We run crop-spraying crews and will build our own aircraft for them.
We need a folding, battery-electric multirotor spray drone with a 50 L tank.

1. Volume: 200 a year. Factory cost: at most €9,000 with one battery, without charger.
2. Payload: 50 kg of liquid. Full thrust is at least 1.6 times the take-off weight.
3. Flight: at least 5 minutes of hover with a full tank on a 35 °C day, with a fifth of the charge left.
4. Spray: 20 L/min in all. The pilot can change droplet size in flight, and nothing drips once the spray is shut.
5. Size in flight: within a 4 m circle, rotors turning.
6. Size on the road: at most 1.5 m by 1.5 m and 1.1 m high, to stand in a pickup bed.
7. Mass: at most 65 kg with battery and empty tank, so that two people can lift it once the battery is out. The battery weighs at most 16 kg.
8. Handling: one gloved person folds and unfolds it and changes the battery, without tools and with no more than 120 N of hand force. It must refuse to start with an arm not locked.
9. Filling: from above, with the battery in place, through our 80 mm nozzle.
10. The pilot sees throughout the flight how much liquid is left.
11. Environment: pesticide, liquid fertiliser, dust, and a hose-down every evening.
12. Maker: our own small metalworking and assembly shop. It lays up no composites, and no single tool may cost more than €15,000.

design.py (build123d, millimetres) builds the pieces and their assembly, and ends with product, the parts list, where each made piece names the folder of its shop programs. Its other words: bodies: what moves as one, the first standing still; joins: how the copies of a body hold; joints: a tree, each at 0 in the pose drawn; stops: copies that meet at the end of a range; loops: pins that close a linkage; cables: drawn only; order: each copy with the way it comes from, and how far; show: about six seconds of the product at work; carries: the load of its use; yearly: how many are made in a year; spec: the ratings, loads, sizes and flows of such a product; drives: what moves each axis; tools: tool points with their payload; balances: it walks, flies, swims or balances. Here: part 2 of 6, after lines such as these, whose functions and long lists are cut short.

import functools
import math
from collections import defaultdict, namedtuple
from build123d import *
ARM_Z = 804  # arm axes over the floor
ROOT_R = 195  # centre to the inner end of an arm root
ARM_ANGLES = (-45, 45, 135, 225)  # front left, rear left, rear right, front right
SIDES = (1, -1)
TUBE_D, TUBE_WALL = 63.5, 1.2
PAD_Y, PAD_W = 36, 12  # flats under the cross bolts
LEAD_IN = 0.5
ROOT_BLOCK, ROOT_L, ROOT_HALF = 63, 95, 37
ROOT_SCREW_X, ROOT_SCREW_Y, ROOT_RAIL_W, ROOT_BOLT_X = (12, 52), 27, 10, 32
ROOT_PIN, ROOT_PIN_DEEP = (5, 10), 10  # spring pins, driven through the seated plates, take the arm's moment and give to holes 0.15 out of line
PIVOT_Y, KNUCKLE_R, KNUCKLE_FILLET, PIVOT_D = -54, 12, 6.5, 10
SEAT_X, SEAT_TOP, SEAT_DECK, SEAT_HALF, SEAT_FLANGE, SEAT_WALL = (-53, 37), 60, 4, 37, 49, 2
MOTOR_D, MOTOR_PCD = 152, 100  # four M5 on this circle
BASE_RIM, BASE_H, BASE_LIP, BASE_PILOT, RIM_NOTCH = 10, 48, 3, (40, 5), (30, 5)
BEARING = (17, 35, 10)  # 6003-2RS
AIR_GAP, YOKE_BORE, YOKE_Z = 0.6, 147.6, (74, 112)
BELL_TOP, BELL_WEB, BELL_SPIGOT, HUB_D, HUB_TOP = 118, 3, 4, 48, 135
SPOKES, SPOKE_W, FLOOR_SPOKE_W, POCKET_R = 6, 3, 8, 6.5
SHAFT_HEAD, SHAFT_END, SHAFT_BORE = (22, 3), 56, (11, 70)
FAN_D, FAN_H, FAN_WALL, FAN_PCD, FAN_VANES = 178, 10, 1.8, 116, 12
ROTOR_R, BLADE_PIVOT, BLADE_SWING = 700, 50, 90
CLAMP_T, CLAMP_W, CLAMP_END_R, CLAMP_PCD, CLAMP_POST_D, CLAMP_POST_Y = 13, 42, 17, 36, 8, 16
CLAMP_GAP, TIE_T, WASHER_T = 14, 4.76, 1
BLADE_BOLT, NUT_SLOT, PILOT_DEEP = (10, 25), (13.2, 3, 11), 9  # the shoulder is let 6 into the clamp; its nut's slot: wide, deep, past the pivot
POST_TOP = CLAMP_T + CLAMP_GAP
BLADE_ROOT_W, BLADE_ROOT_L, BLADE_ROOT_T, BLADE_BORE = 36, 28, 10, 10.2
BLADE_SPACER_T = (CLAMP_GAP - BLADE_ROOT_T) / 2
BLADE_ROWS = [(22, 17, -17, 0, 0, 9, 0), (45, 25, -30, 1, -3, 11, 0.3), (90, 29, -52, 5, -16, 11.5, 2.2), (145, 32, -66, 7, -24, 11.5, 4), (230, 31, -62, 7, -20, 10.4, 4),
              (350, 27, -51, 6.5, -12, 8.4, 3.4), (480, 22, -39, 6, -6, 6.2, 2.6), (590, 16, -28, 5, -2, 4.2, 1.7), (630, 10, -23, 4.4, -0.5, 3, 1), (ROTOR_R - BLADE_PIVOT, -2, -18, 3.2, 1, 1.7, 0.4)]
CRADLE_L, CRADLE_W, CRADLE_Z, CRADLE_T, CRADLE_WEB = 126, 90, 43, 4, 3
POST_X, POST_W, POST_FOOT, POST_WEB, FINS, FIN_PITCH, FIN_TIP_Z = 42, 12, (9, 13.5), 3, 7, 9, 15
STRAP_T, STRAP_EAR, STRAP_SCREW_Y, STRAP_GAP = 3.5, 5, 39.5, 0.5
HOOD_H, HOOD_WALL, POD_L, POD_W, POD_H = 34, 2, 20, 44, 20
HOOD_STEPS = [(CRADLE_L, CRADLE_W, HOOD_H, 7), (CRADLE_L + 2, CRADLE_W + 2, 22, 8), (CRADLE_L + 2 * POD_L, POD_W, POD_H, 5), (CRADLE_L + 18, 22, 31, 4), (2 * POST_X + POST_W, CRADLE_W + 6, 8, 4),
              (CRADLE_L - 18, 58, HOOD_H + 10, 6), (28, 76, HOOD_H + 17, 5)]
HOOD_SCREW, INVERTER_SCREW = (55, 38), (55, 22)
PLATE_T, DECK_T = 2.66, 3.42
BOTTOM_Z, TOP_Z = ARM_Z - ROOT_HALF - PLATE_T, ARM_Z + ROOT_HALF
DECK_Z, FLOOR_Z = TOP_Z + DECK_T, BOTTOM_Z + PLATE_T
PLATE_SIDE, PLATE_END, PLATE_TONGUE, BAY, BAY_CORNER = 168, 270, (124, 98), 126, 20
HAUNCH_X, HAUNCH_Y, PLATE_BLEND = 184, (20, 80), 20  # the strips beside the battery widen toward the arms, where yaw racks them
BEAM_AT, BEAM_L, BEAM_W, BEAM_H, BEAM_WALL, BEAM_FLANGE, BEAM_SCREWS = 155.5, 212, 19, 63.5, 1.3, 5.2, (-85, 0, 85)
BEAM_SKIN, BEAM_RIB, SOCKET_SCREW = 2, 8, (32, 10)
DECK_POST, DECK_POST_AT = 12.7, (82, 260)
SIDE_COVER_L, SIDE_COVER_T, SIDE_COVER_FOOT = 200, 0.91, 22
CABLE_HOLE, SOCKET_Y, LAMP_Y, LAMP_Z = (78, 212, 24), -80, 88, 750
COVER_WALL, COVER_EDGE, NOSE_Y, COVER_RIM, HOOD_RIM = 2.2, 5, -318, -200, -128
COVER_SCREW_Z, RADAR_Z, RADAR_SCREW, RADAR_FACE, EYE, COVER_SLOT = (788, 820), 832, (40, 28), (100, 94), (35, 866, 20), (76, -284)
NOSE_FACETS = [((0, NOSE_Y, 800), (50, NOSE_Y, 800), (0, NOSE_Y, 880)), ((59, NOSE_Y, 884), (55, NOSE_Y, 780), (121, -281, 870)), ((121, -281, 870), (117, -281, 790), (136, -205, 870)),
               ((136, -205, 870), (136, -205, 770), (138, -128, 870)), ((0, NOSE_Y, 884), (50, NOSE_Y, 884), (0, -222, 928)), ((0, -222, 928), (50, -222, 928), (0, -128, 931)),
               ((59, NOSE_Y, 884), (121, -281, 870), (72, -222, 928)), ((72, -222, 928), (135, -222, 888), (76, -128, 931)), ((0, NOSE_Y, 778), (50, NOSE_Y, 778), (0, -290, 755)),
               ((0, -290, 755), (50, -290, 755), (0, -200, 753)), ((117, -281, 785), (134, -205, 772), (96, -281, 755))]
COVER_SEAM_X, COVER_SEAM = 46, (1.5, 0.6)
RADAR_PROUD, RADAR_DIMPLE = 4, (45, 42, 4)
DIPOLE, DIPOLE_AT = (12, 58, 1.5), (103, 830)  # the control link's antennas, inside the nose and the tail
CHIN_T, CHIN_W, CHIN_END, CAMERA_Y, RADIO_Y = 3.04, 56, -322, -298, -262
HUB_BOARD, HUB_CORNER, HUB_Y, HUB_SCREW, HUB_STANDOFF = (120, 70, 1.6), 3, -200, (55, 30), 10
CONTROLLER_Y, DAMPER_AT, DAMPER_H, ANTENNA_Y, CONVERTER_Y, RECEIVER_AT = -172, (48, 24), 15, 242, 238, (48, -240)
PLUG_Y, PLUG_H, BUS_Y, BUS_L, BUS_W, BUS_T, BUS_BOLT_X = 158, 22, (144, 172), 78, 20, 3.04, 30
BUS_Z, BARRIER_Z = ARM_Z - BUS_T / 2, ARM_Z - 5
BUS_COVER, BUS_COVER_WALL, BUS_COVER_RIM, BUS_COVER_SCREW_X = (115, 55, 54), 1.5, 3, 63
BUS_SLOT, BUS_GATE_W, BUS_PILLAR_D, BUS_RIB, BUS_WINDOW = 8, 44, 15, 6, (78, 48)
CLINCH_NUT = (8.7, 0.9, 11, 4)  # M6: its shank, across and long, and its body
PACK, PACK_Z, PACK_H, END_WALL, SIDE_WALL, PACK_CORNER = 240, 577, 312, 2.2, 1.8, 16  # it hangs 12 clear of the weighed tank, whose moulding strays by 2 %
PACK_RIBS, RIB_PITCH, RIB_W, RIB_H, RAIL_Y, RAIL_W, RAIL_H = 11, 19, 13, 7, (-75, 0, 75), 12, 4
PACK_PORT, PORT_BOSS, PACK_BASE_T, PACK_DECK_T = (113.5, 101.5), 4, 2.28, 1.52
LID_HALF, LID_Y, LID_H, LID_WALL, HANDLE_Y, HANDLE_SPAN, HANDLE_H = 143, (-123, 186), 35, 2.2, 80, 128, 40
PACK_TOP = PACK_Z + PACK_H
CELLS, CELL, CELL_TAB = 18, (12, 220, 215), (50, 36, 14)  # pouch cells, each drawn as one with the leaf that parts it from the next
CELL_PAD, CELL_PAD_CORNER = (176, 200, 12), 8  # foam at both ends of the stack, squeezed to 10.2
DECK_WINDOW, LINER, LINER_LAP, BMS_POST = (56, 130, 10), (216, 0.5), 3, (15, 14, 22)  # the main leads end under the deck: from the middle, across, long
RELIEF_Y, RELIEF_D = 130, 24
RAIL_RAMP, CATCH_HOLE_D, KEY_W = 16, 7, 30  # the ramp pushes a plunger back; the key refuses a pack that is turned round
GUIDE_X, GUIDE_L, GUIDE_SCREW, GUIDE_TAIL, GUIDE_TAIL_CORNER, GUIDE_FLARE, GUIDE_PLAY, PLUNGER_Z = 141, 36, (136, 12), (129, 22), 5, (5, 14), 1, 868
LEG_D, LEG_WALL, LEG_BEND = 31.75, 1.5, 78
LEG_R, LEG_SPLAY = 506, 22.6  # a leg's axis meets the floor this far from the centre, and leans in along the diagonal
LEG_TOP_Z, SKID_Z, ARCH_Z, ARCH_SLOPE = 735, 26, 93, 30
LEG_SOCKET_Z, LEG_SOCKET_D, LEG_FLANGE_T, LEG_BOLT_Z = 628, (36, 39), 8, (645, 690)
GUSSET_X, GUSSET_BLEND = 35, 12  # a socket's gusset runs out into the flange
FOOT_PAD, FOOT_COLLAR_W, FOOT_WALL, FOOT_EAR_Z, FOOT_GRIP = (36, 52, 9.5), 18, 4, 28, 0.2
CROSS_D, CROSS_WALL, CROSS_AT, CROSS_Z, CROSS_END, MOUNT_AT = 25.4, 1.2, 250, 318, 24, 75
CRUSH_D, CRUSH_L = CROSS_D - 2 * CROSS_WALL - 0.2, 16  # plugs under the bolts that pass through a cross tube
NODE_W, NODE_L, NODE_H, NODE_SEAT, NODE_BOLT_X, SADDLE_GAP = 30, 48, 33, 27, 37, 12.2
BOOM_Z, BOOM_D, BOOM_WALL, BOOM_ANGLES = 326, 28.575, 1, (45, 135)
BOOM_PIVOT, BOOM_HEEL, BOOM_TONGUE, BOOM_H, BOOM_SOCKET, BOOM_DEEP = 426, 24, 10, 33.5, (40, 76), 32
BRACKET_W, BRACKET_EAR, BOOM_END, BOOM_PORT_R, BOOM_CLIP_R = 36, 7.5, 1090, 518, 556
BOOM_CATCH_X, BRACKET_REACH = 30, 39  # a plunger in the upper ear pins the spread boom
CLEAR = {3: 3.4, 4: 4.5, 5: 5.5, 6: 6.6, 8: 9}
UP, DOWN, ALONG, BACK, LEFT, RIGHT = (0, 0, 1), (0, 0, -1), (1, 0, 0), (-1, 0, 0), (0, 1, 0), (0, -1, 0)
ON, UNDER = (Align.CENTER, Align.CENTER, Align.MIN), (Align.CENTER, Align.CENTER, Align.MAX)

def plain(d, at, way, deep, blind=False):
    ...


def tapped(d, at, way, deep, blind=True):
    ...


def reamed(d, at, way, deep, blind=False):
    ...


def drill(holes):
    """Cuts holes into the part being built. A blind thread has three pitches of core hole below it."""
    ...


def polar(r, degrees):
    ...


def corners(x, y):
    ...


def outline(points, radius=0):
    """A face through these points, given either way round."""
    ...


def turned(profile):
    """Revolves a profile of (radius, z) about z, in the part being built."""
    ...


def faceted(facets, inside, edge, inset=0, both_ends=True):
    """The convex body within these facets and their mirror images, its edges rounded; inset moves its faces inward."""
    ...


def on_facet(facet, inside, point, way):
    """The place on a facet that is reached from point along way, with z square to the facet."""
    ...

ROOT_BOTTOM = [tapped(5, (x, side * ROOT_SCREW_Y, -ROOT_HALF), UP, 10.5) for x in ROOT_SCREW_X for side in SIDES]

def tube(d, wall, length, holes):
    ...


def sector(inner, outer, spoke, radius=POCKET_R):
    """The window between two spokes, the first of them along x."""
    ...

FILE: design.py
def yoke_profile():
    high, r, bore = YOKE_Z[1] - YOKE_Z[0], MOTOR_D / 2, YOKE_BORE / 2
    return [(bore, 0), (r - LEAD_IN, 0), (r, LEAD_IN), (r, high), (bore + LEAD_IN, high), (bore, high - LEAD_IN)]


def make_rotor_yoke():
    with BuildPart() as yoke:
        turned(yoke_profile())
    return yoke.part


BELL_FOOT, BELL_UNDER = SEAT_TOP + BASE_H - BASE_LIP, YOKE_Z[1] - BELL_SPIGOT + 1
BELL_RECESS = (BEARING[0] / 2 + 6, YOKE_BORE / 2 - 2.5)
BELL_CLAMP_HOLES = [tapped(5, (*polar(CLAMP_PCD / 2, 45 + 90 * k), HUB_TOP), DOWN, 13.5) for k in range(4)]  # four M5 on a 36 circle
BELL_FAN_HOLES = [tapped(3, (*polar(FAN_PCD / 2, 120 * k), BELL_TOP), DOWN, BELL_WEB, False) for k in range(3)]


def bell_profile():
    """The shaft is pressed in, 0.036 tight, up to its head, which takes the thrust; the yoke is bonded on the spigot."""
    bore, spigot, head = BEARING[0] / 2 - 0.015, YOKE_BORE / 2 - 0.04, SHAFT_HEAD[0] / 2 + 0.25
    return [(bore, BELL_FOOT), (bore + 2.5, BELL_FOOT), (bore + 2.5, BELL_UNDER), (spigot - LEAD_IN, BELL_UNDER), (spigot, BELL_UNDER + LEAD_IN), (spigot, YOKE_Z[1]), (MOTOR_D / 2, YOKE_Z[1]),
            (MOTOR_D / 2, BELL_TOP - 1), (MOTOR_D / 2 - 1, BELL_TOP), (HUB_D / 2, BELL_TOP), (HUB_D / 2, HUB_TOP - LEAD_IN), (HUB_D / 2 - LEAD_IN, HUB_TOP), (head, HUB_TOP),
            (head, HUB_TOP - SHAFT_HEAD[1]), (bore + LEAD_IN, HUB_TOP - SHAFT_HEAD[1]), (bore, HUB_TOP - SHAFT_HEAD[1] - LEAD_IN)]


def bell_window():
    return sector(HUB_D / 2 + 6, BELL_RECESS[1] - 4, 12)


def make_rotor_bell():
    with BuildPart() as bell:
        turned(bell_profile())
        with BuildSketch(Plane.XY.offset(BELL_UNDER)):
            Circle(BELL_RECESS[1])
            Circle(BELL_RECESS[0], mode=Mode.SUBTRACT)
        extrude(amount=BELL_TOP - BELL_WEB - BELL_UNDER, mode=Mode.SUBTRACT)
        for k in range(SPOKES):
            extrude(Plane.XY.offset(BELL_UNDER) * bell_window().rotate(Axis.Z, k * 360 / SPOKES), amount=BELL_TOP - BELL_UNDER, mode=Mode.SUBTRACT)
        drill(BELL_CLAMP_HOLES + BELL_FAN_HOLES)
    return bell.part


CIRCLIP_GROOVE = (16.2, 1.1)  # DIN 471 17 x 1


def shaft_profile():
    r, groove, (head, high) = BEARING[0] / 2 + 0.003, CIRCLIP_GROOVE[0] / 2, SHAFT_HEAD
    return [(0, SHAFT_END), (r - LEAD_IN, SHAFT_END), (r, SHAFT_END + LEAD_IN), (r, SEAT_TOP - CIRCLIP_GROOVE[1]), (groove, SEAT_TOP - CIRCLIP_GROOVE[1]), (groove, SEAT_TOP), (r, SEAT_TOP),
            (r, HUB_TOP - high), (head / 2, HUB_TOP - high), (head / 2, HUB_TOP + 2 - LEAD_IN), (head / 2 - LEAD_IN, HUB_TOP + 2), (0, HUB_TOP + 2)]


def make_motor_shaft():
    with BuildPart() as shaft:
        turned(shaft_profile())
        drill([plain(SHAFT_BORE[0], (0, 0, SHAFT_END), UP, SHAFT_BORE[1], True)])
    return shaft.part


FAN_SEAT = 3
FAN_HOLES = [plain(CLEAR[3], (h.at.X, h.at.Y, FAN_SEAT), DOWN, FAN_SEAT) for h in BELL_FAN_HOLES]


def fan_form():
    r = FAN_D / 2
    with BuildPart() as form:
        turned([(0, 0), (r, 0), (r - 0.3, 4.5), (r - 2, 6), (r - 20, FAN_H - 1), (HUB_D / 2 + 8, FAN_H), (0, FAN_H)])
        with Locations(*[h.at for h in FAN_HOLES]):
            Cone(3.4, 3.7, FAN_H, align=ON, mode=Mode.SUBTRACT)
    return form.part


def make_cooling_cover():
    """A radial fan on the bell: it draws air up through the stator and throws it out under its rim."""
    r, w = FAN_D / 2, FAN_WALL
    with BuildPart() as room:
        turned([(0, 0), (r - w, 0), (r - w - 0.3, 3.6), (r - 3, 6 - w), (r - 20, FAN_H - 1 - w), (HUB_D / 2 + 8, FAN_H - w), (HUB_D / 2 + 1.2, FAN_H - w), (HUB_D / 2 + 1, FAN_H), (0, FAN_H)])
        with BuildSketch(Plane.XY):
            with PolarLocations(0.7 * r, FAN_VANES, 15):
                Rectangle(0.62 * r, 1)
        extrude(amount=FAN_H, taper=-1, mode=Mode.SUBTRACT)
        with Locations(*[(h.at.X, h.at.Y) for h in FAN_HOLES]):
            Cone(5, 5.4, FAN_H, align=ON, mode=Mode.SUBTRACT)
    with BuildPart() as cover:
        add(fan_form())
        add(room.part, mode=Mode.SUBTRACT)
        drill(FAN_HOLES)
    return cover.part


# ---------------------------------------------------------------- rotor head and blades
CLAMP_POSTS = corners(BLADE_PIVOT - BLADE_ROOT_W / 2 - CLAMP_POST_D / 2, CLAMP_POST_Y)  # the blades fold against them
CLAMP_SCREW_HOLES = [plain(CLEAR[5], (h.at.X, h.at.Y, CLAMP_T), DOWN, CLAMP_T) for h in BELL_CLAMP_HOLES]
CLAMP_PIVOT_HOLES = [reamed(BLADE_BOLT[0], (side * BLADE_PIVOT, 0, 0), UP, CLAMP_T) for side in SIDES]
CLAMP_POST_HOLES = [tapped(4, (x, y, POST_TOP), DOWN, 9) for x, y in CLAMP_POSTS]
CLAMP_PILOT = reamed(SHAFT_HEAD[0] + 0.1, (0, 0, 0), UP, PILOT_DEEP, True)  # it centres on the shaft's head, and roofs it
CLAMP_HOLES = [*CLAMP_SCREW_HOLES, *CLAMP_PIVOT_HOLES, *CLAMP_POST_HOLES, CLAMP_PILOT]


def clamp_plan():
    with BuildSketch() as plan:
        with Locations(*[(side * BLADE_PIVOT, 0) for side in SIDES]):
            Circle(CLAMP_END_R)
        Rectangle(2 * CLAMP_POSTS[0][0] + CLAMP_POST_D + 2, CLAMP_W)
        add(outline([(BLADE_PIVOT, CLAMP_END_R), *((side * (CLAMP_POSTS[0][0] + CLAMP_POST_D / 2 + 1), CLAMP_W / 2) for side in SIDES), (-BLADE_PIVOT, CLAMP_END_R), (-BLADE_PIVOT, -CLAMP_END_R),
                     *((-side * (CLAMP_POSTS[0][0] + CLAMP_POST_D / 2 + 1), -CLAMP_W / 2) for side in SIDES), (BLADE_PIVOT, -CLAMP_END_R)]))
    return plan.sketch


def nut_slot():
    wide, _, past = NUT_SLOT
    return Pos(BLADE_PIVOT - past, 0) * SlotOverall(past + CLAMP_END_R + wide, wide, align=(Align.MIN, Align.CENTER))


def make_blade_clamp():
    """The tie is screwed hard on its posts. Each bolt is drawn into its lock nut until the blade swings with 5 N at the tip, and again as the spacers wear;
    it bears the blade's 3.3 kN on its shoulder, in clamp and tie, and the 2.8 kN with which the root prises at full thrust with 95 MPa in its neck."""
    slot = nut_slot()
    with BuildPart() as clamp:
        extrude(clamp_plan(), amount=CLAMP_T)
        with Locations(*CLAMP_POSTS):
            Cylinder(CLAMP_POST_D / 2, POST_TOP, align=ON)
        for angle in (0, 180):
            extrude(slot.rotate(Axis.Z, angle), amount=NUT_SLOT[1], mode=Mode.SUBTRACT)
        drill(CLAMP_HOLES)
    return clamp.part


TIE_HOLES = [*(reamed(BLADE_BOLT[0] + 0.1, (side * BLADE_PIVOT, 0, TIE_T), DOWN, TIE_T) for side in SIDES), *(plain(CLEAR[4], (x, y, TIE_T), DOWN, TIE_T) for x, y in CLAMP_POSTS)]


def make_clamp_tie():
    with BuildPart() as tie:
        with BuildSketch():
            add(clamp_plan())
            SlotOverall(62, 22, mode=Mode.SUBTRACT)
        extrude(amount=TIE_T)
        drill(TIE_HOLES)
    return tie.part


def blade_spacer_profile():
    """The friction faces between a blade's root and its clamp."""
    bore, r, t, edge = BLADE_BORE / 2, CLAMP_END_R, BLADE_SPACER_T, 0.3
    return [(bore, 0), (r - edge, 0), (r, edge), (r, t - edge), (r - edge, t), (bore, t)]


def make_blade_spacer():
    with BuildPart() as spacer:
        turned(blade_spacer_profile())
    return spacer.part


def blade_rows(count=22):
    """Rows at even steps, on smooth curves through the given ones."""
    xs = [row[0] for row in BLADE_ROWS]
    rates = [[(v - u) / (b[0] - a[0]) for u, v in zip(a, b)] for a, b in zip(BLADE_ROWS, BLADE_ROWS[1:])]
    slopes = [rates[0], *([2 * p * q / (p + q) if p * q > 0 else 0 for p, q in zip(a, b)] for a, b in zip(rates, rates[1:])), rates[-1]]
    rows = []
    for i in range(count):
        x = xs[0] + (xs[-1] - xs[0]) * i / (count - 1)
        k = min(sum(x >= v for v in xs) - 1, len(xs) - 2)
        h = xs[k + 1] - xs[k]
        t = (x - xs[k]) / h
        rows.append([(1 + 2 * t) * (1 - t) ** 2 * a + t * (1 - t) ** 2 * h * p + t * t * (3 - 2 * t) * b + t * t * (t - 1) * h * q for a, b, p, q in zip(BLADE_ROWS[k], BLADE_ROWS[k + 1], slopes[k], slopes[k + 1])])
    return rows


def blade_skin(row, hand, side):
    """Points from the leading to the trailing edge: on the upper skin (side 1) or the lower (-1)."""
    x, lead, trail, z_lead, z_trail, thick, camber = row
    shape = ((0, 0), (0.05, 0.55), (0.16, 0.88), (0.32, 1), (0.55, 0.82), (0.78, 0.45), (1, 0))
    return [Vector(x, hand * (lead + (trail - lead) * s), z_lead + (z_trail - z_lead) * s + 4 * camber * s * (1 - s) + side * (0.55 + (thick / 2 - 0.55) * full)) for s, full in shape]


def blade(hand):
    """hand 1 turns anticlockwise seen from above, -1 clockwise. Its skin of 0.6 carbon at 45 degrees is a closed tube: 1 N m twists it 0.4 degrees at three quarters of the radius, and it would diverge at 9,000 rpm."""
    sections = []
    for row in blade_rows():
        upper, lower = blade_skin(row, hand, 1), blade_skin(row, hand, -1)[::-1]
        sections.append(Wire([Edge.make_spline(upper), Edge.make_line(upper[-1], lower[0]), Edge.make_spline(lower), Edge.make_line(lower[-1], upper[0])]))
    with BuildPart() as piece:
        with BuildSketch():
            Circle(BLADE_ROOT_W / 2)
            Rectangle(BLADE_ROOT_L, BLADE_ROOT_W, align=(Align.MIN, Align.CENTER))
        extrude(amount=BLADE_ROOT_T / 2, both=True)
        chamfer(piece.faces().sort_by(Axis.X)[-1].edges().filter_by(Axis.Y), 3)
        add(Solid.make_loft(sections))
        Cylinder(BLADE_BORE / 2, BLADE_ROOT_T, mode=Mode.SUBTRACT)
    return piece.part


def make_blade_ccw():
    return blade(1)


def make_blade_cw():
    return blade(-1)


# ---------------------------------------------------------------- speed controller: finned cradle, inverter board, hood
CRADLE_TOP = CRADLE_Z + CRADLE_T
CRADLE_STRAP_HOLES = [tapped(4, (x, y, STRAP_GAP), UP, 9) for x, y in corners(POST_X, STRAP_SCREW_Y)]
CRADLE_HOOD_HOLES = [plain(CLEAR[3], (x, y, CRADLE_Z), UP, CRADLE_T) for x, y in corners(*HOOD_SCREW)]
CRADLE_BOARD_HOLES = [tapped(3, (x, y, CRADLE_TOP), DOWN, CRADLE_T, False) for x, y in corners(*INVERTER_SCREW)]
CRADLE_HOLES = CRADLE_STRAP_HOLES + CRADLE_HOOD_HOLES + CRADLE_BOARD_HOLES


def cradle_section():
    with BuildSketch() as section:
        with Locations((0, CRADLE_TOP - CRADLE_WEB / 2)):
            RectangleRounded(CRADLE_L, CRADLE_WEB, 1)
        with Locations(*[(side * (CRADLE_L / 2 + POST_X) / 2, CRADLE_Z + CRADLE_T / 2) for side in SIDES]):
            RectangleRounded(CRADLE_L / 2 - POST_X, CRADLE_T, 1)
        post = [(POST_FOOT[0] / 2, STRAP_GAP), (POST_FOOT[0] / 2, POST_FOOT[1]), (POST_WEB / 2, POST_FOOT[1] + 4), (POST_WEB / 2, CRADLE_TOP - 1)]
        with Locations(*[(side * POST_X, 0) for side in SIDES]):
            add(outline(post + [(-x, z) for x, z in post[::-1]], 0.5))
        for k in range(FINS):
            x = (k - (FINS - 1) / 2) * FIN_PITCH
            add(outline([(x - 0.8, FIN_TIP_Z), (x + 0.8, FIN_TIP_Z), (x + 1.2, CRADLE_TOP - 1), (x - 1.2, CRADLE_TOP - 1)], 0.6))
    return section.sketch


def make_controller_cradle():
    with BuildPart() as cradle:
        extrude(Plane.XZ * cradle_section(), amount=CRADLE_W / 2, both=True)
        Cylinder(TUBE_D / 2, CRADLE_L, rotation=(0, 90, 0), mode=Mode.SUBTRACT)
        drill(CRADLE_HOLES)
    return cradle.part


STRAP_HOLES = [plain(CLEAR[4], (0, side * STRAP_SCREW_Y, STRAP_EAR), DOWN, STRAP_EAR) for side in SIDES]


def strap_form():
    """Drawn with its back up, from the plane of its ears."""
    r = TUBE_D / 2 + STRAP_T
    with BuildPart() as form:
        with Locations((0, 0, -STRAP_GAP)):
            Cylinder(r, 2 * POST_W, rotation=(0, 90, 0))
        with BuildSketch():
            Rectangle(2 * POST_W, CRADLE_W)
        extrude(amount=STRAP_EAR, taper=2)
        with BuildSketch(Plane.XY.offset(r - 4)):
            Rectangle(4, 22)
        extrude(amount=9, taper=3)
        with BuildSketch():
            Rectangle(POST_W + 1, 2 * CRADLE_W)
        extrude(amount=2 * r, taper=1.5, mode=Mode.INTERSECT)
    return form.part


def make_controller_strap():
    with BuildPart() as strap:
        add(strap_form())
        with Locations((0, 0, -STRAP_GAP)):
            Cylinder(TUBE_D / 2, 2 * POST_W, rotation=(0, 90, 0), mode=Mode.SUBTRACT)
        drill(STRAP_HOLES)
    return strap.part


def hood_form(inset=0):
    with BuildPart() as form:
        for length, width, high, corner in HOOD_STEPS:
            with BuildSketch():
                RectangleRounded(length - 2 * inset, width - 2 * inset, corner - inset)
            extrude(amount=high - inset, taper=2.5)
    return form.part


def make_controller_hood():
    with BuildPart() as hood:
        add(hood_form())
        add(hood_form(HOOD_WALL), mode=Mode.SUBTRACT)
        with Locations(*corners(*HOOD_SCREW)):
            Cone(2.8, 3.1, HOOD_H - 1, align=ON)
            Cone(1.2, 1.1, 10.5, align=ON, mode=Mode.SUBTRACT)
    return hood.part


# ---------------------------------------------------------------- centre frame
ARMS = [Location((0, 0, ARM_Z), (0, 0, angle)) for angle in ARM_ANGLES]
ROOT_SCREW_AT = [tuple(Vector(ROOT_R + x, side * ROOT_SCREW_Y).rotate(Axis.Z, angle))[:2] for angle in ARM_ANGLES for x in ROOT_SCREW_X for side in SIDES]
BEAM_SCREW_AT = [tuple(Vector(BEAM_AT, y).rotate(Axis.Z, 90 * k))[:2] for k in range(4) for y in BEAM_SCREWS]
ROOT_PIN_AT = [tuple(Vector(ROOT_R + sum(ROOT_SCREW_X) / 2, side * ROOT_SCREW_Y).rotate(Axis.Z, angle))[:2] for angle in ARM_ANGLES for side in SIDES]
GUIDE_AT = [(x, y + way * GUIDE_SCREW[1]) for x, y in corners(GUIDE_SCREW[0], RAIL_Y[-1]) for way in SIDES]
PLUG_SCREW_X, CONVERTER_SCREW_X = 48, 42


def through(d, places, thick=PLATE_T):
    return [plain(d, (x, y, thick), DOWN, thick) for x, y in places]


BOTTOM_DRILLED = through(ROOT_PIN[0], ROOT_PIN_AT)
PLUG_TAPS = [tapped(4, (side * PLUG_SCREW_X, PLUG_Y, DECK_T), DOWN, DECK_T, False) for side in SIDES]
TOP_DRILLED = through(ROOT_PIN[0], ROOT_PIN_AT, DECK_T) + PLUG_TAPS
DAMPERS_AT, STANDOFFS_AT = [(x, CONTROLLER_Y + y) for x, y in corners(*DAMPER_AT)], [(x, HUB_Y + y) for x, y in corners(*HUB_SCREW)]


def plate_outline():
    ear = [tuple(Vector(ROOT_R + ROOT_BLOCK - 2, side * (PAD_Y + 2)).rotate(Axis.Z, 45))[:2] for side in (-1, 1)]
    step = ear[0][0] - ear[0][1]
    haunch = [(PLATE_SIDE, HAUNCH_Y[0]), (HAUNCH_X, HAUNCH_Y[1]), (HAUNCH_X, HAUNCH_X - step)]
    quarter = [*haunch, *ear, (PLATE_TONGUE[0], PLATE_TONGUE[0] + step), (PLATE_TONGUE[1], PLATE_END)]
    half = quarter + [(-x, y) for x, y in quarter[::-1]]
    with BuildSketch() as plate:
        add(outline(half + [(-x, -y) for x, y in half]))
        beside = lambda corner: abs(corner.Y) < haunch[-1][1] + 1
        fillet(plate.vertices().filter_by(lambda corner: not beside(corner)), 5)
        fillet(plate.vertices().filter_by(beside), PLATE_BLEND)
        with BuildSketch(mode=Mode.SUBTRACT) as bay:
            Rectangle(2 * BAY, 2 * BAY)
            chamfer(bay.vertices(), BAY_CORNER)
            fillet(bay.vertices(), PLATE_BLEND)
            with Locations((0, RAIL_Y[0]), (0, RAIL_Y[-1])):
                RectangleRounded(2 * GUIDE_TAIL[0] + 0.5, GUIDE_TAIL[1] + 0.5, GUIDE_TAIL_CORNER)
        with Locations(*corners(*CABLE_HOLE[:2])):
            Circle(CABLE_HOLE[2] / 2, mode=Mode.SUBTRACT)
    return plate.sketch


def make_bottom_plate():
    with BuildPart() as plate:
        extrude(plate_outline(), amount=PLATE_T)
        drill(BOTTOM_DRILLED)
        drill(through(CLEAR[5], ROOT_SCREW_AT + BEAM_SCREW_AT + corners(*DECK_POST_AT)) + through(CLEAR[3], STANDOFFS_AT))
        drill(through(CLEAR[4], [(side * CONVERTER_SCREW_X, CONVERTER_Y) for side in SIDES]))
    return plate.part


def make_top_plate():
    with BuildPart() as plate:
        with BuildSketch():
            add(plate_outline())
            with Locations((0, PLUG_Y)):
                RectangleRounded(*BUS_WINDOW, 4, mode=Mode.SUBTRACT)
            with Locations((0, CONTROLLER_Y - 4)):
                RectangleRounded(70, 52, 10, mode=Mode.SUBTRACT)
        extrude(amount=DECK_T)
        drill(through(CLEAR[5], ROOT_SCREW_AT + corners(*DECK_POST_AT), DECK_T) + TOP_DRILLED)
        drill(through(3.2, [(side * BUS_COVER_SCREW_X, PLUG_Y) for side in SIDES], DECK_T))
        drill(through(CLEAR[4], GUIDE_AT + DAMPERS_AT, DECK_T))
    return plate.part


# A beam lies along y with its top at z = 0. Every beam has all holes, so that one piece serves all four places.
BEAM_TOP = [tapped(5, (0, y, 0), DOWN, BEAM_FLANGE, False) for y in BEAM_SCREWS]
BEAM_BOTTOM = [tapped(5, (0, side * 18, -BEAM_H), UP, BEAM_FLANGE, False) for side in SIDES]
BEAM_FACE_HOLES = [plain(2.4, (BEAM_W / 2, y, z - BEAM_H / 2), BACK, BEAM_WALL) for y, z in corners(SOCKET_Y + SOCKET_SCREW[0], SOCKET_SCREW[1])]
BEAM_HOLES = BEAM_TOP + BEAM_BOTTOM + BEAM_FACE_HOLES


def beam_section():
    """A thin box with a rib for the threads inside each flange."""
    with BuildSketch() as room:
        Rectangle(BEAM_W - 2 * BEAM_WALL, BEAM_H - 2 * BEAM_SKIN)
        with Locations((0, BEAM_H / 2), (0, -BEAM_H / 2)):
            Rectangle(BEAM_RIB, 2 * BEAM_FLANGE, mode=Mode.SUBTRACT)
        fillet(room.vertices(), 1.2)
    with BuildSketch() as section:
        with Locations((0, -BEAM_H / 2)):
            RectangleRounded(BEAM_W, BEAM_H, 1.5)
            add(room.sketch, mode=Mode.SUBTRACT)
    return section.sketch


def make_frame_beam():
    with BuildPart() as beam:
        extrude(Plane.XZ * beam_section(), amount=BEAM_L / 2, both=True)
        drill(BEAM_HOLES)
    return beam.part


POST_ENDS = [tapped(5, (0, 0, 0), UP, 10.5), tapped(5, (0, 0, 2 * ROOT_HALF), DOWN, 10.5)]
POST_FACE = [tapped(4, (0, -DECK_POST / 2, z - FLOOR_Z), LEFT, DECK_POST, False) for z in COVER_SCREW_Z]


def make_deck_post():
    with BuildPart() as post:
        Box(DECK_POST, DECK_POST, 2 * ROOT_HALF, align=ON)
        drill(POST_ENDS + POST_FACE)
    return post.part


SIDE_COVER_H, SIDE_COVER_HOLE = 2 * ROOT_HALF - 0.5, (SOCKET_Y, 15, 14)
GROMMET_HOLES = [plain(SIDE_COVER_HOLE[2], (0, side * SIDE_COVER_HOLE[0], SIDE_COVER_HOLE[1]), BACK, SIDE_COVER_T) for side in SIDES]


def make_side_cover():
    """Drawn from its outer lower edge; it closes the cable way between the plates."""
    t = SIDE_COVER_T
    with BuildPart() as cover:
        with BuildSketch(Plane.XZ) as section:
            add(outline([(-SIDE_COVER_FOOT, 0), (0, 0), (0, SIDE_COVER_H), (-t, SIDE_COVER_H), (-t, t), (-SIDE_COVER_FOOT, t)]))
            fillet(section.vertices().sort_by_distance((0, 0))[0], 2 * t)
            fillet(section.vertices().sort_by_distance((-t, t))[0], t)
        extrude(amount=SIDE_COVER_L / 2, both=True)
        drill(through(CLEAR[5], [(BEAM_AT - PLATE_SIDE, y) for y in BEAM_SCREWS], t))
        drill(GROMMET_HOLES)
    return cover.part


CHIN_SCREWS = [(side * 18, -BEAM_AT) for side in SIDES]
CAMERA_SCREWS, RADIO_SCREWS = [(side * 18, CAMERA_Y - 12) for side in SIDES], [(side * 18, RADIO_Y) for side in SIDES]


def make_chin_plate():
    with BuildPart() as plate:
        with BuildSketch():
            add(outline([(-CHIN_W / 2, CHIN_END), (CHIN_W / 2, CHIN_END), (CHIN_W / 2, BEAM_W / 2 - BEAM_AT), (-CHIN_W / 2, BEAM_W / 2 - BEAM_AT)], 6))
            with Locations((0, -208)):
                SlotOverall(70, 26, rotation=90, mode=Mode.SUBTRACT)
        extrude(amount=CHIN_T)
        drill(through(CLEAR[5], CHIN_SCREWS, CHIN_T) + through(CLEAR[4], CAMERA_SCREWS + RADIO_SCREWS, CHIN_T))
    return plate.part


POST_Y = -DECK_POST_AT[1] - DECK_POST / 2
COVER_HOLES = [plain(CLEAR[4], (side * DECK_POST_AT[0], POST_Y - 2.5, z), LEFT, 2.5) for side in SIDES for z in COVER_SCREW_Z]
RADAR_BOSS_Y = NOSE_Y + 14
COVER_INSIDE = (0, -240, 830)
DIPOLE_SEAT = Location(on_facet(NOSE_FACETS[1], COVER_INSIDE, (DIPOLE_AT[0], 0, DIPOLE_AT[1]), RIGHT)) * Pos(0, 0, -COVER_WALL) * Rot(180, 0, 0)


def radar_face(inset=0):
    with BuildPart() as face:
        with BuildSketch(Plane.XZ.offset(-NOSE_Y - inset - 1)):
            with Locations((0, RADAR_Z)):
                RectangleRounded(RADAR_FACE[0] - 2 * inset, RADAR_FACE[1] - 2 * inset, 5 - inset)
        extrude(amount=RADAR_PROUD + 1, taper=5)
    return face.part


@functools.cache
def cover_form(rim):
    """Nose or tail cover as a solid, to its rim, with the wells of its screws. Behind the arms' line only the hood goes on."""
    with BuildPart() as seams:
        with Locations(*[(side * COVER_SEAM_X, NOSE_Y, RADAR_Z + RADAR_FACE[1] / 2 + 8) for side in SIDES]):
            Box(COVER_SEAM[0], -NOSE_Y, 60, align=(Align.CENTER, Align.MIN, Align.MIN))
        add(faceted(NOSE_FACETS, COVER_INSIDE, COVER_EDGE, COVER_SEAM[1], both_ends=False), mode=Mode.SUBTRACT)
    with BuildPart() as form:
        add(faceted(NOSE_FACETS, COVER_INSIDE, COVER_EDGE, both_ends=False))
        add(seams.part, mode=Mode.SUBTRACT)
        split(bisect_by=Plane((0, rim, 0), z_dir=LEFT), keep=Keep.BOTTOM)
        add(radar_face())
        with Locations(*[Plane((x, NOSE_Y - RADAR_PROUD, RADAR_Z + z), z_dir=LEFT) for x, z in corners(*RADAR_DIMPLE[:2])]):
            Cone(RADAR_DIMPLE[2] / 2, RADAR_DIMPLE[2] / 2 - 0.2, 0.8, align=ON, mode=Mode.SUBTRACT)
        with Locations(Plane((EYE[0], NOSE_Y - RADAR_PROUD, EYE[1]), z_dir=RIGHT)):
            Cone(EYE[2] / 2, EYE[2] / 2 - 1, 1.5, align=ON)
            Cone(EYE[2] / 2 - 3.5, EYE[2] / 2 - 3, 1.5, align=ON, mode=Mode.SUBTRACT)
        with Locations(*[Plane(h.at, z_dir=RIGHT) for h in COVER_HOLES]):
            Cone(4.2, 5.2, 50, align=ON, mode=Mode.SUBTRACT)
    return form.part


def end_cover(rim):
    with BuildPart() as room:
        add(faceted(NOSE_FACETS, COVER_INSIDE, COVER_EDGE, COVER_WALL, both_ends=False))
        add(radar_face(COVER_WALL))
        with Locations(*[Plane((h.at.X, POST_Y, h.at.Z), z_dir=RIGHT) for h in COVER_HOLES]):
            Cone(6, 7, 52, align=ON, mode=Mode.SUBTRACT)
        for x, z in corners(*RADAR_SCREW):
            with Locations(Plane((x, RADAR_BOSS_Y, RADAR_Z + z), z_dir=RIGHT)):
                Cone(2.9, 3.2, RADAR_BOSS_Y - NOSE_Y + RADAR_PROUD, align=ON, mode=Mode.SUBTRACT)
                Cone(1.2, 1.1, 9, align=ON)
    with BuildPart() as cover:
        add(cover_form(rim))
        add(room.part, mode=Mode.SUBTRACT)
        if rim > COVER_RIM:
            with BuildSketch(Plane.XY.offset(BOTTOM_Z)):
                with Locations((0, COVER_SLOT[1])):
                    Trapezoid(COVER_SLOT[0], 120, 91, align=(Align.CENTER, Align.MIN))
            extrude(amount=-20, mode=Mode.SUBTRACT)
            extrude(Plane.YZ * outline([(COVER_RIM, BOTTOM_Z - 20), (COVER_RIM, DECK_Z + 0.5), (rim + 1, DECK_Z + 2), (rim + 1, BOTTOM_Z - 20)]), amount=PLATE_SIDE, both=True, mode=Mode.SUBTRACT)
        drill(COVER_HOLES)
    return cover.part

def make_nose_cover():
    return end_cover(HOOD_RIM)


def make_tail_cover():
    return end_cover(COVER_RIM)


# the hub board's plugs: along its rear edge, along its front edge, and its supply
HUB_PLUGS = {name: ((k % 6 - 2.5) * 17, 22 if k < 6 else -22) for k, name in enumerate(
    ("payload right", "arm 4", "arm 3", "arm 2", "arm 1", "payload left", "controller", "tail radar", "nose radar", "camera", "radio", "battery"))} | {"supply": (48, 0)}


def make_hub_board():
    with BuildPart() as board:
        with BuildSketch():
            RectangleRounded(*HUB_BOARD[:2], HUB_CORNER)
        extrude(amount=HUB_BOARD[2])
        drill(through(3.2, corners(*HUB_SCREW), HUB_BOARD[2]))
    return board.part


LUG_BOLT_HOLES = through(CLEAR[6], [(side * BUS_BOLT_X, 0) for side in SIDES], BUS_T)


def make_bus_bar():
    with BuildPart() as bar:
        with BuildSketch():
            RectangleRounded(BUS_L, BUS_W, 4)
        extrude(amount=BUS_T)
        drill(LUG_BOLT_HOLES + through(CLINCH_NUT[0], [(0, 0)], BUS_T))
    return bar.part


BUS_COVER_SCREWS = [plain(2.4, (side * BUS_COVER_SCREW_X, 0, 0), DOWN, 9) for side in SIDES]
LUG_T, LUG_L, LUG_AXIS, TAP_X, DATA_X = 1.2, 24, 3.9, 0, 10
BUS_LANES, LEAD_DEEP = [y - PLUG_Y for y in BUS_Y], [TOP_Z - ARM_Z - side * (BUS_T / 2 + LUG_AXIS) for side in SIDES]


def make_bus_cover():
    """Drawn from its rim, which is bedded in sealant under the top plate. The wired bars are laid in from above: their leads drop into slots, and their nuts
    into pillars that keep them from turning. The battery's plug is the lid. The holes in the floor pass its tap and signal leads, and drain the box"""
    (length, width, deep), wall, (across, _, nut) = BUS_COVER, BUS_COVER_WALL, LOCK_NUT[6]
    under_lug, ear, boss = BUS_Z - LUG_T - TOP_Z, BUS_COVER_SCREW_X + 4, BUS_COVER_SCREWS[0].deep
    with BuildPart() as cover:
        block(BUS_COVER, -deep, corner=4)
        block((length + 2 * BUS_COVER_RIM, width + 2 * BUS_COVER_RIM, wall), -wall, corner=4 + BUS_COVER_RIM)
        block((2 * ear, 8, boss), -boss, corner=3)
        extrude(Plane.XZ * outline([(1 - ear, -boss), (ear - 1, -boss), (length / 2 + wall, -deep), (-length / 2 - wall, -deep)]), amount=BUS_RIB / 2, both=True)  # a rib under each ear
        with BuildSketch():
            RectangleRounded(length - 2 * wall, width - 2 * wall, 4 - wall)
        extrude(amount=wall - deep, mode=Mode.SUBTRACT)
        with BuildSketch(Plane.YZ):
            with Locations(*[(y, 0) for y in BUS_LANES]):
                SlotCenterToCenter(2 * LEAD_DEEP[1], BUS_SLOT, rotation=90)
        extrude(amount=length, both=True, mode=Mode.SUBTRACT)
        pillars = corners(BUS_BOLT_X, BUS_LANES[1])
        with BuildSketch(Plane.XY.offset(wall - deep)):
            with Locations(*pillars):
                Circle(BUS_PILLAR_D / 2)
                Circle(CLEAR[6] / 2 + 0.3, mode=Mode.SUBTRACT)
        extrude(amount=under_lug - 0.5 + deep - wall)
        with BuildSketch(Plane.XY.offset(under_lug)):
            with Locations(*pillars):
                RegularPolygon(across / 2 + 0.25, 6, major_radius=False)
        extrude(amount=-nut, mode=Mode.SUBTRACT)
        drill([plain(11, (TAP_X, 3, -deep), UP, wall), plain(6, (DATA_X, 0, -deep), UP, wall), *BUS_COVER_SCREWS])
    return cover.part


def make_bus_gate():
    """It shuts an end wall's two slots over the leads, and is set in sealant with them; drawn from the rim, inside that wall"""
    t, high = BUS_COVER_WALL, LEAD_DEEP[0]
    with BuildPart() as gate:
        Box(t, BUS_GATE_W, high, align=(Align.MAX, Align.CENTER, Align.MAX))
        with Locations(*[(0, y) for y in BUS_LANES]):
            Box(t, BUS_SLOT - 0.5, high, align=(Align.MIN, Align.CENTER, Align.MAX))
        drill([plain(BUS_SLOT - 1, (t, y, -high), BACK, 2 * t) for y in BUS_LANES])
    return gate.part


# ---------------------------------------------------------------- battery
# A guide is drawn from the deck, about its rail's middle. Its tail reaches down through both plates.
GUIDE_H, GUIDE_FLOOR, GUIDE_LIP = PACK_TOP - DECK_Z, PACK / 2 + RAIL_H + GUIDE_PLAY, PACK / 2 + GUIDE_PLAY
GUIDE_FEET = [plain(3.2, (GUIDE_SCREW[0], side * GUIDE_SCREW[1], 0), UP, 13, True) for side in SIDES]
PLUNGER_HOLE = plain(12.3, (GUIDE_X, 0, PLUNGER_Z - DECK_Z), BACK, GUIDE_X - GUIDE_FLOOR)
GUIDE_WEB = 8  # between the plunger's two nuts


def guide(face, holes):
    """face: the half line that the pack slides on, from the guide's edge to its middle. It is flared at the top."""
    flare, high = GUIDE_FLARE
    room = lambda out: outline([(x + out, side * (y + out)) for side in SIDES for x, y in [(PACK / 2 - GUIDE_L, GUIDE_L), (face[0][0], GUIDE_L), *face][::side]])
    edge = [(GUIDE_X, GUIDE_L / 2), (GUIDE_FLOOR + 1, GUIDE_L / 2), (GUIDE_FLOOR - 1, GUIDE_TAIL[1] / 2 + 1), (PACK / 2, GUIDE_TAIL[1] / 2)]
    with BuildPart() as piece:
        extrude(outline(edge + [(x, -y) for x, y in edge[::-1]]), amount=GUIDE_H)
        block((2 * (GUIDE_TAIL[0] - PACK / 2), GUIDE_TAIL[1], DECK_Z - BOTTOM_Z), BOTTOM_Z - DECK_Z, (PACK / 2, 0), GUIDE_TAIL_CORNER)
        chamfer(piece.edges().group_by(Axis.Z)[0], LEAD_IN)
        extrude(room(0), amount=DECK_Z - BOTTOM_Z, both=True, mode=Mode.SUBTRACT)
        loft([Pos(0, 0, GUIDE_H - high) * room(0), Pos(0, 0, GUIDE_H) * room(flare)], ruled=True, mode=Mode.SUBTRACT)
        drill(holes)
    return piece.part


def make_battery_guide():
    """The rear pair: slotted for the rails, each with a plunger, whose inner nut lies captive in a pocket."""
    with BuildPart() as piece:
        add(guide([(GUIDE_LIP, RAIL_W / 2 + 1), (GUIDE_FLOOR, RAIL_W / 2 - 0.3)], [*GUIDE_FEET, PLUNGER_HOLE]))
        with BuildSketch(Plane(PLUNGER_HOLE.at + Vector(BACK) * GUIDE_WEB, x_dir=UP, z_dir=BACK)):
            RegularPolygon(PLUNGER_NUT[0] / 2 + 0.1, 6, major_radius=False)
        extrude(amount=GUIDE_L, mode=Mode.SUBTRACT)
    return piece.part


def make_key_guide():
    """The front pair has no lips, so that the keys on the pack's base pass here only."""
    return guide([(GUIDE_FLOOR, GUIDE_L / 2)], GUIDE_FEET)


def ribbed(middles, face, wide, high, slant, wall):
    """The outer line of a ribbed wall, and its inner line."""
    lean = wall * math.tan(math.atan2(high, slant) / 2)
    line = lambda down, narrow: [(m + a * (wide / 2 - narrow - (slant if top else 0)), face - down + (high if top else 0)) for m in middles for a, top in ((-1, 0), (-1, 1), (1, 1), (1, 0))]
    return line(0, 0), line(wall, lean)


SIDE_PANEL_HALF = 96
END_PANEL_HOLES = [tapped(4, (side * PACK_PORT[0], PACK_PORT[1], z), way, 12) for z, way in ((0, UP), (PACK_H, DOWN)) for side in SIDES]
CATCH_POCKETS = [plain(CATCH_HOLE_D, (PACK / 2 + RAIL_H, y, PLUNGER_Z - PACK_Z), BACK, RAIL_H, True) for y in (RAIL_Y[0], RAIL_Y[-1])]


def end_panel_section():
    half, face, edge = PACK / 2, PACK / 2 - RIB_H, SIDE_PANEL_HALF
    outer, inner = ribbed([(k - (PACK_RIBS - 1) / 2) * RIB_PITCH for k in range(PACK_RIBS)], face, RIB_W, RIB_H, 2, END_WALL)
    far, near = half + 0.15, half - SIDE_WALL - 0.15  # the groove for a side panel
    boss_x, boss_y = (v - PORT_BOSS for v in PACK_PORT)
    corner = [(boss_x + 1.5, face), (far + END_WALL, edge + 4), (far + END_WALL, edge - 5), (far, edge - 5), (far, edge + 0.2), (near, edge + 0.2),
              (near, edge - 5), (near - END_WALL, edge - 5), (near - END_WALL, boss_y), (boss_x, boss_y), (boss_x, face - END_WALL)]
    return outline(outer + corner + inner[::-1] + [(-x, y) for x, y in corner[::-1]], 0.45)


def make_end_panel():
    with BuildPart() as panel:
        extrude(end_panel_section(), amount=PACK_H)
        drill(END_PANEL_HOLES)
    return panel.part


def side_panel_section():
    """The two outer rails are solid, so that their ramps and the plungers' pockets don't open the case."""
    (outer, _), (_, inner) = (ribbed(middles, PACK / 2, RAIL_W + 1, RAIL_H, 1.5, SIDE_WALL) for middles in (RAIL_Y, RAIL_Y[1:2]))
    points = [(-SIDE_PANEL_HALF, PACK / 2), *outer, (SIDE_PANEL_HALF, PACK / 2), (SIDE_PANEL_HALF, PACK / 2 - SIDE_WALL), *inner[::-1], (-SIDE_PANEL_HALF, PACK / 2 - SIDE_WALL)]
    return outline([(x, y) for y, x in points], 0.45)


def make_side_panel():
    with BuildPart() as panel:
        extrude(side_panel_section(), amount=PACK_H)
        with BuildSketch(*[Plane.XZ.offset(-pocket.at.Y) for pocket in CATCH_POCKETS]):
            add(outline([(PACK / 2, 0), (PACK / 2 + RAIL_H, 0), (PACK / 2 + RAIL_H, RAIL_RAMP)]))
        extrude(amount=RAIL_W, both=True, mode=Mode.SUBTRACT)
        drill(CATCH_POCKETS)
    return panel.part


def make_battery_base():
    with BuildPart() as base:
        with BuildSketch() as flat:
            Rectangle(PACK, PACK)
            chamfer(flat.vertices(), PACK_CORNER)
            fillet(flat.vertices(), 4)
            for y, wide in ((RAIL_Y[0], KEY_W), (RAIL_Y[1], RAIL_W + 1)):
                with Locations((0, y)):
                    RectangleRounded(PACK + 2 * RAIL_H, wide, 1.5)
        extrude(amount=PACK_BASE_T)
        drill(through(CLEAR[4], corners(*PACK_PORT), PACK_BASE_T))
    return base.part


HANDLE_AT, BMS_SCREWS = corners(HANDLE_SPAN / 2, HANDLE_Y), corners(40, 50)
BUTTON_Y, LID_FLOOR = -100, 2.5
LID_WELLS = [plain(CLEAR[4], (x, y, LID_FLOOR), DOWN, LID_FLOOR) for x, y in corners(*PACK_PORT)]


def lid_plan(inset=0):
    with BuildSketch() as plan:
        with Locations((0, sum(LID_Y) / 2)):
            RectangleRounded(2 * (LID_HALF - inset), LID_Y[1] - LID_Y[0] - 2 * inset, 14 - inset)
    return plan.sketch


def make_battery_deck():
    with BuildPart() as deck:
        with BuildSketch():
            add(lid_plan())
            with Locations(*corners(92, 0)[::2]):
                RectangleRounded(44, 124, 10, mode=Mode.SUBTRACT)
            with Locations((0, PLUG_Y - 6)):
                RectangleRounded(54, 20, 8, mode=Mode.SUBTRACT)
            RectangleRounded(*DECK_WINDOW, mode=Mode.SUBTRACT)
        extrude(amount=PACK_DECK_T)
        for d, places in ((CLEAR[4], corners(*PACK_PORT) + [(side * PLUG_SCREW_X, PLUG_Y) for side in SIDES]), (CLEAR[5], HANDLE_AT), (CLEAR[3], BMS_SCREWS)):
            drill(through(d, places, PACK_DECK_T))
    return deck.part


LINER_WINDOW, LINER_HOLES = (DECK_WINDOW[0] - 2 * LINER_LAP, DECK_WINDOW[1] - 2 * LINER_LAP, DECK_WINDOW[2] - LINER_LAP), through(12, HANDLE_AT, LINER[1]) + through(8, BMS_SCREWS, LINER[1])


def make_deck_liner():
    """Stuck under the deck, and lapping its window's edge: no lead ahead of the fuse can touch metal"""
    with BuildPart() as liner:
        with BuildSketch():
            RectangleRounded(LINER[0], LINER[0], CELL_PAD_CORNER)
            RectangleRounded(*LINER_WINDOW, mode=Mode.SUBTRACT)
        extrude(amount=LINER[1])
        drill(LINER_HOLES)
    return liner.part


def lid_form():
    with BuildPart() as form:
        extrude(lid_plan(), amount=LID_H, taper=2)
        fillet(form.edges().group_by(Axis.Z)[-1], 5)
        with Locations(*[h.at for h in LID_WELLS]):
            Cone(4.2, 4.9, LID_H, align=ON, mode=Mode.SUBTRACT)
    return form.part


def make_battery_lid():
    with BuildPart() as room:
        extrude(lid_plan(LID_WALL), amount=LID_H - LID_WALL, taper=2)
        fillet(room.edges().group_by(Axis.Z)[-1], 5 - LID_WALL)
        with Locations(*corners(*PACK_PORT)):
            Cone(6, 6.7, LID_H, align=ON, mode=Mode.SUBTRACT)
        with Locations(*HANDLE_AT):
            Cone(5, 5.6, LID_H, align=ON, mode=Mode.SUBTRACT)
    with BuildPart() as lid:
        add(lid_form())
        add(room.part, mode=Mode.SUBTRACT)
        with Locations(*HANDLE_AT):
            Cone(3.4, 2.75, LID_H, align=ON, mode=Mode.SUBTRACT)
        drill(LID_WELLS + [plain(d, (0, y, LID_H), DOWN, LID_WALL) for d, y in ((16, BUTTON_Y), (RELIEF_D, RELIEF_Y))])
    return lid.part


def make_cell_pad():
    with BuildPart() as pad:
        with BuildSketch():
            RectangleRounded(*CELL_PAD[:2], CELL_PAD_CORNER)
        extrude(amount=CELL_PAD[2])
    return pad.part


CELL_LINK = (CELL[0] + 5, CELL_TAB[1], 1.52)


def make_cell_link():
    with BuildPart() as link:
        with BuildSketch():
            RectangleRounded(*CELL_LINK[:2], 2)
        extrude(amount=CELL_LINK[2])
    return link.part


# ---------------------------------------------------------------- landing gear
def leg_r(z):
    return LEG_R - z * math.tan(math.radians(LEG_SPLAY))


def leg_plane(z, at=0):
    """On a leg's axis at that height, seen in the leg's diagonal plane from at: z runs up the leg, x outward."""
    way = Vector(-math.sin(math.radians(LEG_SPLAY)), 0, math.cos(math.radians(LEG_SPLAY)))
    return Plane(Vector(leg_r(z), 0, z) - Vector(at or (0, 0, 0)), x_dir=(way.Z, 0, -way.X), z_dir=way)


SOCKET_AT = (ROOT_R, 0, BOTTOM_Z)
SOCKET_FLANGE_HOLES = [plain(CLEAR[5], (h.at.X, h.at.Y, -LEG_FLANGE_T), UP, LEG_FLANGE_T) for h in ROOT_BOTTOM]
SOCKET_BOLT_HOLES = [plain(CLEAR[5], leg_plane(z, SOCKET_AT).origin + Vector(0, 21), RIGHT, 42) for z in LEG_BOLT_Z]
SOCKET_LENGTH = (BOTTOM_Z - LEG_SOCKET_Z) / math.cos(math.radians(LEG_SPLAY)) + 12


def leg_socket_form():
    mouth = leg_plane(LEG_SOCKET_Z, SOCKET_AT)
    with BuildPart() as form:
        with Locations(mouth):
            Cone(LEG_SOCKET_D[0] / 2, LEG_SOCKET_D[1] / 2, SOCKET_LENGTH, align=ON)
        split(bisect_by=Plane.XY, keep=Keep.BOTTOM)
        extrude(outline([(-31, -13), (2, -33), (61, -33), (61, 33), (2, 33), (-31, 13)], 5), amount=-LEG_FLANGE_T)
        r, end = LEG_SOCKET_D[0] / 2 - 1, ROOT_SCREW_X[1]
        foot, top = mouth.from_local_coords((r, 0, 16)), leg_plane(BOTTOM_Z - LEG_FLANGE_T, SOCKET_AT).from_local_coords((r, 0, 0))
        with BuildSketch(Plane.XZ) as gusset:
            add(outline([(foot.X, foot.Z), (GUSSET_X, -LEG_FLANGE_T), (end, -LEG_FLANGE_T), (end, top.Z), (top.X, top.Z)]))
            fillet(gusset.vertices().sort_by_distance((GUSSET_X, -LEG_FLANGE_T))[0], GUSSET_BLEND)
        extrude(amount=2.5, both=True)
        with Locations(*[Plane(h.at, z_dir=h.way) for h in SOCKET_BOLT_HOLES]):
            Cylinder(6, 42, align=ON)
    return form.part


def leg_socket_core():
    with BuildPart() as core:
        with Locations(leg_plane(LEG_SOCKET_Z, SOCKET_AT)):
            Cylinder(LEG_D / 2 + 0.15, (LEG_TOP_Z - LEG_SOCKET_Z) / math.cos(math.radians(LEG_SPLAY)), align=ON)
            Cone(LEG_D / 2 + 1, LEG_D / 2 + 0.15, 1.5, align=ON)
            Cylinder(LEG_D / 2 - 1.2, SOCKET_LENGTH, align=ON)
    return core.part


def make_leg_socket():
    with BuildPart() as socket:
        add(leg_socket_form())
        add(leg_socket_core(), mode=Mode.SUBTRACT)
        drill(SOCKET_FLANGE_HOLES + SOCKET_BOLT_HOLES)
    return socket.part


# A loop lies flat in its own xy plane: x along the aircraft, y up its legs from the skid's lowest line.
LOOP_LEAN = math.atan(math.tan(math.radians(LEG_SPLAY)) / math.sqrt(2))
LOOP_PLANE = Plane((leg_r(SKID_Z) / math.sqrt(2), 0, SKID_Z), x_dir=LEFT, z_dir=(math.cos(LOOP_LEAN), 0, math.sin(LOOP_LEAN)))
LOOP_RAKE = math.atan(math.sin(LOOP_LEAN))
FOOT_Y = LOOP_PLANE.origin.X - LEG_BEND * (math.tan(LOOP_RAKE) + 1 / math.cos(LOOP_RAKE))


def loop_corners():
    top, arch = ((z - SKID_Z) / math.cos(LOOP_LEAN) for z in (LEG_TOP_Z, ARCH_Z))
    slope, rake = math.tan(math.radians(ARCH_SLOPE)), math.tan(LOOP_RAKE)
    start = FOOT_Y - LEG_BEND * math.tan(math.radians(ARCH_SLOPE / 2))
    low = (start - LOOP_PLANE.origin.X) / (1 / slope - rake)
    half = [(LOOP_PLANE.origin.X - top * rake, top), (start - low / slope, low), (start - arch / slope, arch)]
    return half + [(-x, y) for x, y in half[::-1]]


def loop_holes():
    holes = []
    for angle in (-45, 45):
        world = lambda v: Vector(v).rotate(Axis.Z, angle)
        through_leg = [((leg_r(z), LEG_D / 2, z), RIGHT, LEG_D) for z in LEG_BOLT_Z] + [((leg_r(CROSS_Z) + 19, 0, CROSS_Z), BACK, 38)]
        for (at, way, deep), d in zip(through_leg, (CLEAR[5], CLEAR[5], CLEAR[6])):
            start = LOOP_PLANE.to_local_coords(world(at))
            holes.append(plain(d, start, LOOP_PLANE.to_local_coords(world(at) + world(way)) - start, deep))
    return holes


def make_landing_loop():
    with BuildPart() as loop:
        with BuildLine() as path:
            FilletPolyline(*loop_corners(), radius=LEG_BEND)
        with BuildSketch(Plane(path.wire() @ 0, z_dir=path.wire() % 0)):
            Circle(LEG_D / 2)
            Circle(LEG_D / 2 - LEG_WALL, mode=Mode.SUBTRACT)
        sweep(path=path.wire())
        drill(loop_holes())
    return loop.part


FOOT_HOLES = [plain(CLEAR[4], (7, 0, SKID_Z + FOOT_EAR_Z - 2), BACK, 14)]


def foot_form():
    """A slit rubber collar on a pad; a screw draws its ears together."""
    r = LEG_D / 2 + FOOT_WALL
    with BuildPart() as form:
        with BuildSketch(Plane.XZ):
            with Locations((0, SKID_Z)):
                Circle(r)
                RectangleRounded(14, 2 * (FOOT_EAR_Z + 4), 3)
            add(outline([(-FOOT_PAD[0] / 2 + 3, 1), (FOOT_PAD[0] / 2 - 3, 1), (r - 1, SKID_Z - 3), (1 - r, SKID_Z - 3)]))
        extrude(amount=FOOT_COLLAR_W / 2, both=True)
        split(bisect_by=Plane.XY.offset(1), keep=Keep.TOP)
        with BuildSketch(Plane.XZ):
            add(outline([(-FOOT_PAD[0] / 2, 0), (FOOT_PAD[0] / 2, 0), (FOOT_PAD[0] / 2 - 1, FOOT_PAD[2]), (1 - FOOT_PAD[0] / 2, FOOT_PAD[2])]))
        extrude(amount=FOOT_PAD[1] / 2, both=True)
        with Locations(Plane(Vector(0, 0, SKID_Z) + LOOP_PLANE.y_dir * LEG_BEND, x_dir=LEFT, z_dir=LOOP_PLANE.z_dir)):
            Torus(LEG_BEND, LEG_D / 2 - FOOT_GRIP, mode=Mode.SUBTRACT)
        with Locations((0, 0, SKID_Z)):
            Box(2, 2 * FOOT_PAD[1], 2 * FOOT_EAR_Z, align=ON, mode=Mode.SUBTRACT)
    return form.part


def make_foot():
    with BuildPart() as foot:
        add(foot_form())
        drill(FOOT_HOLES)
    return foot.part


CROSS_L = 2 * (CROSS_AT - CROSS_END)
CROSS_HOLES = [plain(d, (CROSS_L / 2 + side * x, 0, CROSS_D / 2), DOWN, CROSS_D) for d, x in ((CLEAR[5], CROSS_AT - NODE_BOLT_X), (CLEAR[6], MOUNT_AT)) for side in SIDES]


def make_cross_tube():
    return tube(CROSS_D, CROSS_WALL, CROSS_L, CROSS_HOLES)


CRUSH_HOLES = [plain(CLEAR[6], (CRUSH_D / 2, 0, CRUSH_L / 2), BACK, CRUSH_D)]


def crush_plug_profile():
    r = CRUSH_D / 2
    return [(0, 0), (r - LEAD_IN, 0), (r, LEAD_IN), (r, CRUSH_L - LEAD_IN), (r - LEAD_IN, CRUSH_L), (0, CRUSH_L)]


def make_crush_plug():
    with BuildPart() as plug:
        turned(crush_plug_profile())
        drill(CRUSH_HOLES)
    return plug.part


# A node is drawn in its leg's diagonal plane, about the crossing of its two tubes.
NODE_AT = (CROSS_AT * math.sqrt(2), 0, CROSS_Z)
NODE_WAYS = [Vector(*polar(1, side * 135)) for side in SIDES]
NODE_LEG_HOLE = [plain(CLEAR[6], (-NODE_SEAT, 0, 0), ALONG, NODE_SEAT + 6)]
NODE_TUBE_HOLES = [plain(CLEAR[5], way * NODE_BOLT_X + Vector(0, 0, NODE_H / 2), DOWN, NODE_H) for way in NODE_WAYS]
NODE_SOCKETS = [plain(CROSS_D + 0.1, way * NODE_L, -way, NODE_L - CROSS_END, True) for way in NODE_WAYS]


def node_section():
    side = [NODE_WAYS[0] * along + Vector(*polar(across * NODE_W / 2, 45)) for along, across in ((NODE_L, 1), (NODE_L, -1))]
    half = [(NODE_W / math.sqrt(2) - 7, 7), *((v.X, v.Y) for v in side), (-NODE_SEAT, NODE_SEAT - NODE_W / math.sqrt(2))]
    with BuildSketch() as section:
        add(outline(half + [(x, -y) for x, y in half[::-1]]))
        fillet(section.vertices().filter_by(lambda v: abs(v.X + NODE_SEAT) < 0.01), KNUCKLE_FILLET)
    return section.sketch


def leg_saddle_cut(z, at, way):
    """Cuts the seat on a leg: a flat beside the leg's axis, hollowed to the tube. way: 1 outside the leg, -1 inside."""
    with Locations(leg_plane(z, at)):
        Cylinder(LEG_D / 2, 120, mode=Mode.SUBTRACT)
        with Locations((way * (SADDLE_GAP - 20), 0, 0)):
            Box(40, 120, 120, mode=Mode.SUBTRACT)


def make_gear_node():
    with BuildPart() as node:
        extrude(node_section(), amount=NODE_H / 2, both=True)
        leg_saddle_cut(CROSS_Z, NODE_AT, -1)
        drill(NODE_SOCKETS + NODE_LEG_HOLE + NODE_TUBE_HOLES)
    return node.part


BOOM_AT = (BOOM_PIVOT, 0, BOOM_Z)
BRACKET_FORK = BOOM_H / 2 + WASHER_T
SADDLE_HALF = 13
SADDLE_HOLES = [tapped(6, (-BOOM_HEEL, 0, CROSS_Z - BOOM_Z), BACK, 14, False)]
BRACKET_PIVOT = [plain(8.1, (0, 0, BRACKET_FORK + BRACKET_EAR), DOWN, 2 * (BRACKET_FORK + BRACKET_EAR))]


def saddle_back(z):
    return leg_r(BOOM_Z + z) - BOOM_PIVOT + SADDLE_GAP / math.cos(math.radians(LEG_SPLAY)), z


def saddle_section():
    low, high = (CROSS_Z - BOOM_Z + side * SADDLE_HALF for side in (-1, 1))
    return outline([saddle_back(low), (-BOOM_HEEL, low), (-BOOM_HEEL, high), saddle_back(high)], 1.5)


def make_leg_saddle():
    with BuildPart() as saddle:
        extrude(Plane.XZ * saddle_section(), amount=SADDLE_HALF, both=True)
        leg_saddle_cut(BOOM_Z, BOOM_AT, 1)
        drill(SADDLE_HOLES)
    return saddle.part


# ---------------------------------------------------------------- spray boom
BRACKET_TIP = BOOM_TONGUE + 2
BRACKET_CATCH = tapped(8, (BOOM_CATCH_X, 0, BRACKET_FORK + BRACKET_EAR), DOWN, BRACKET_EAR, False)
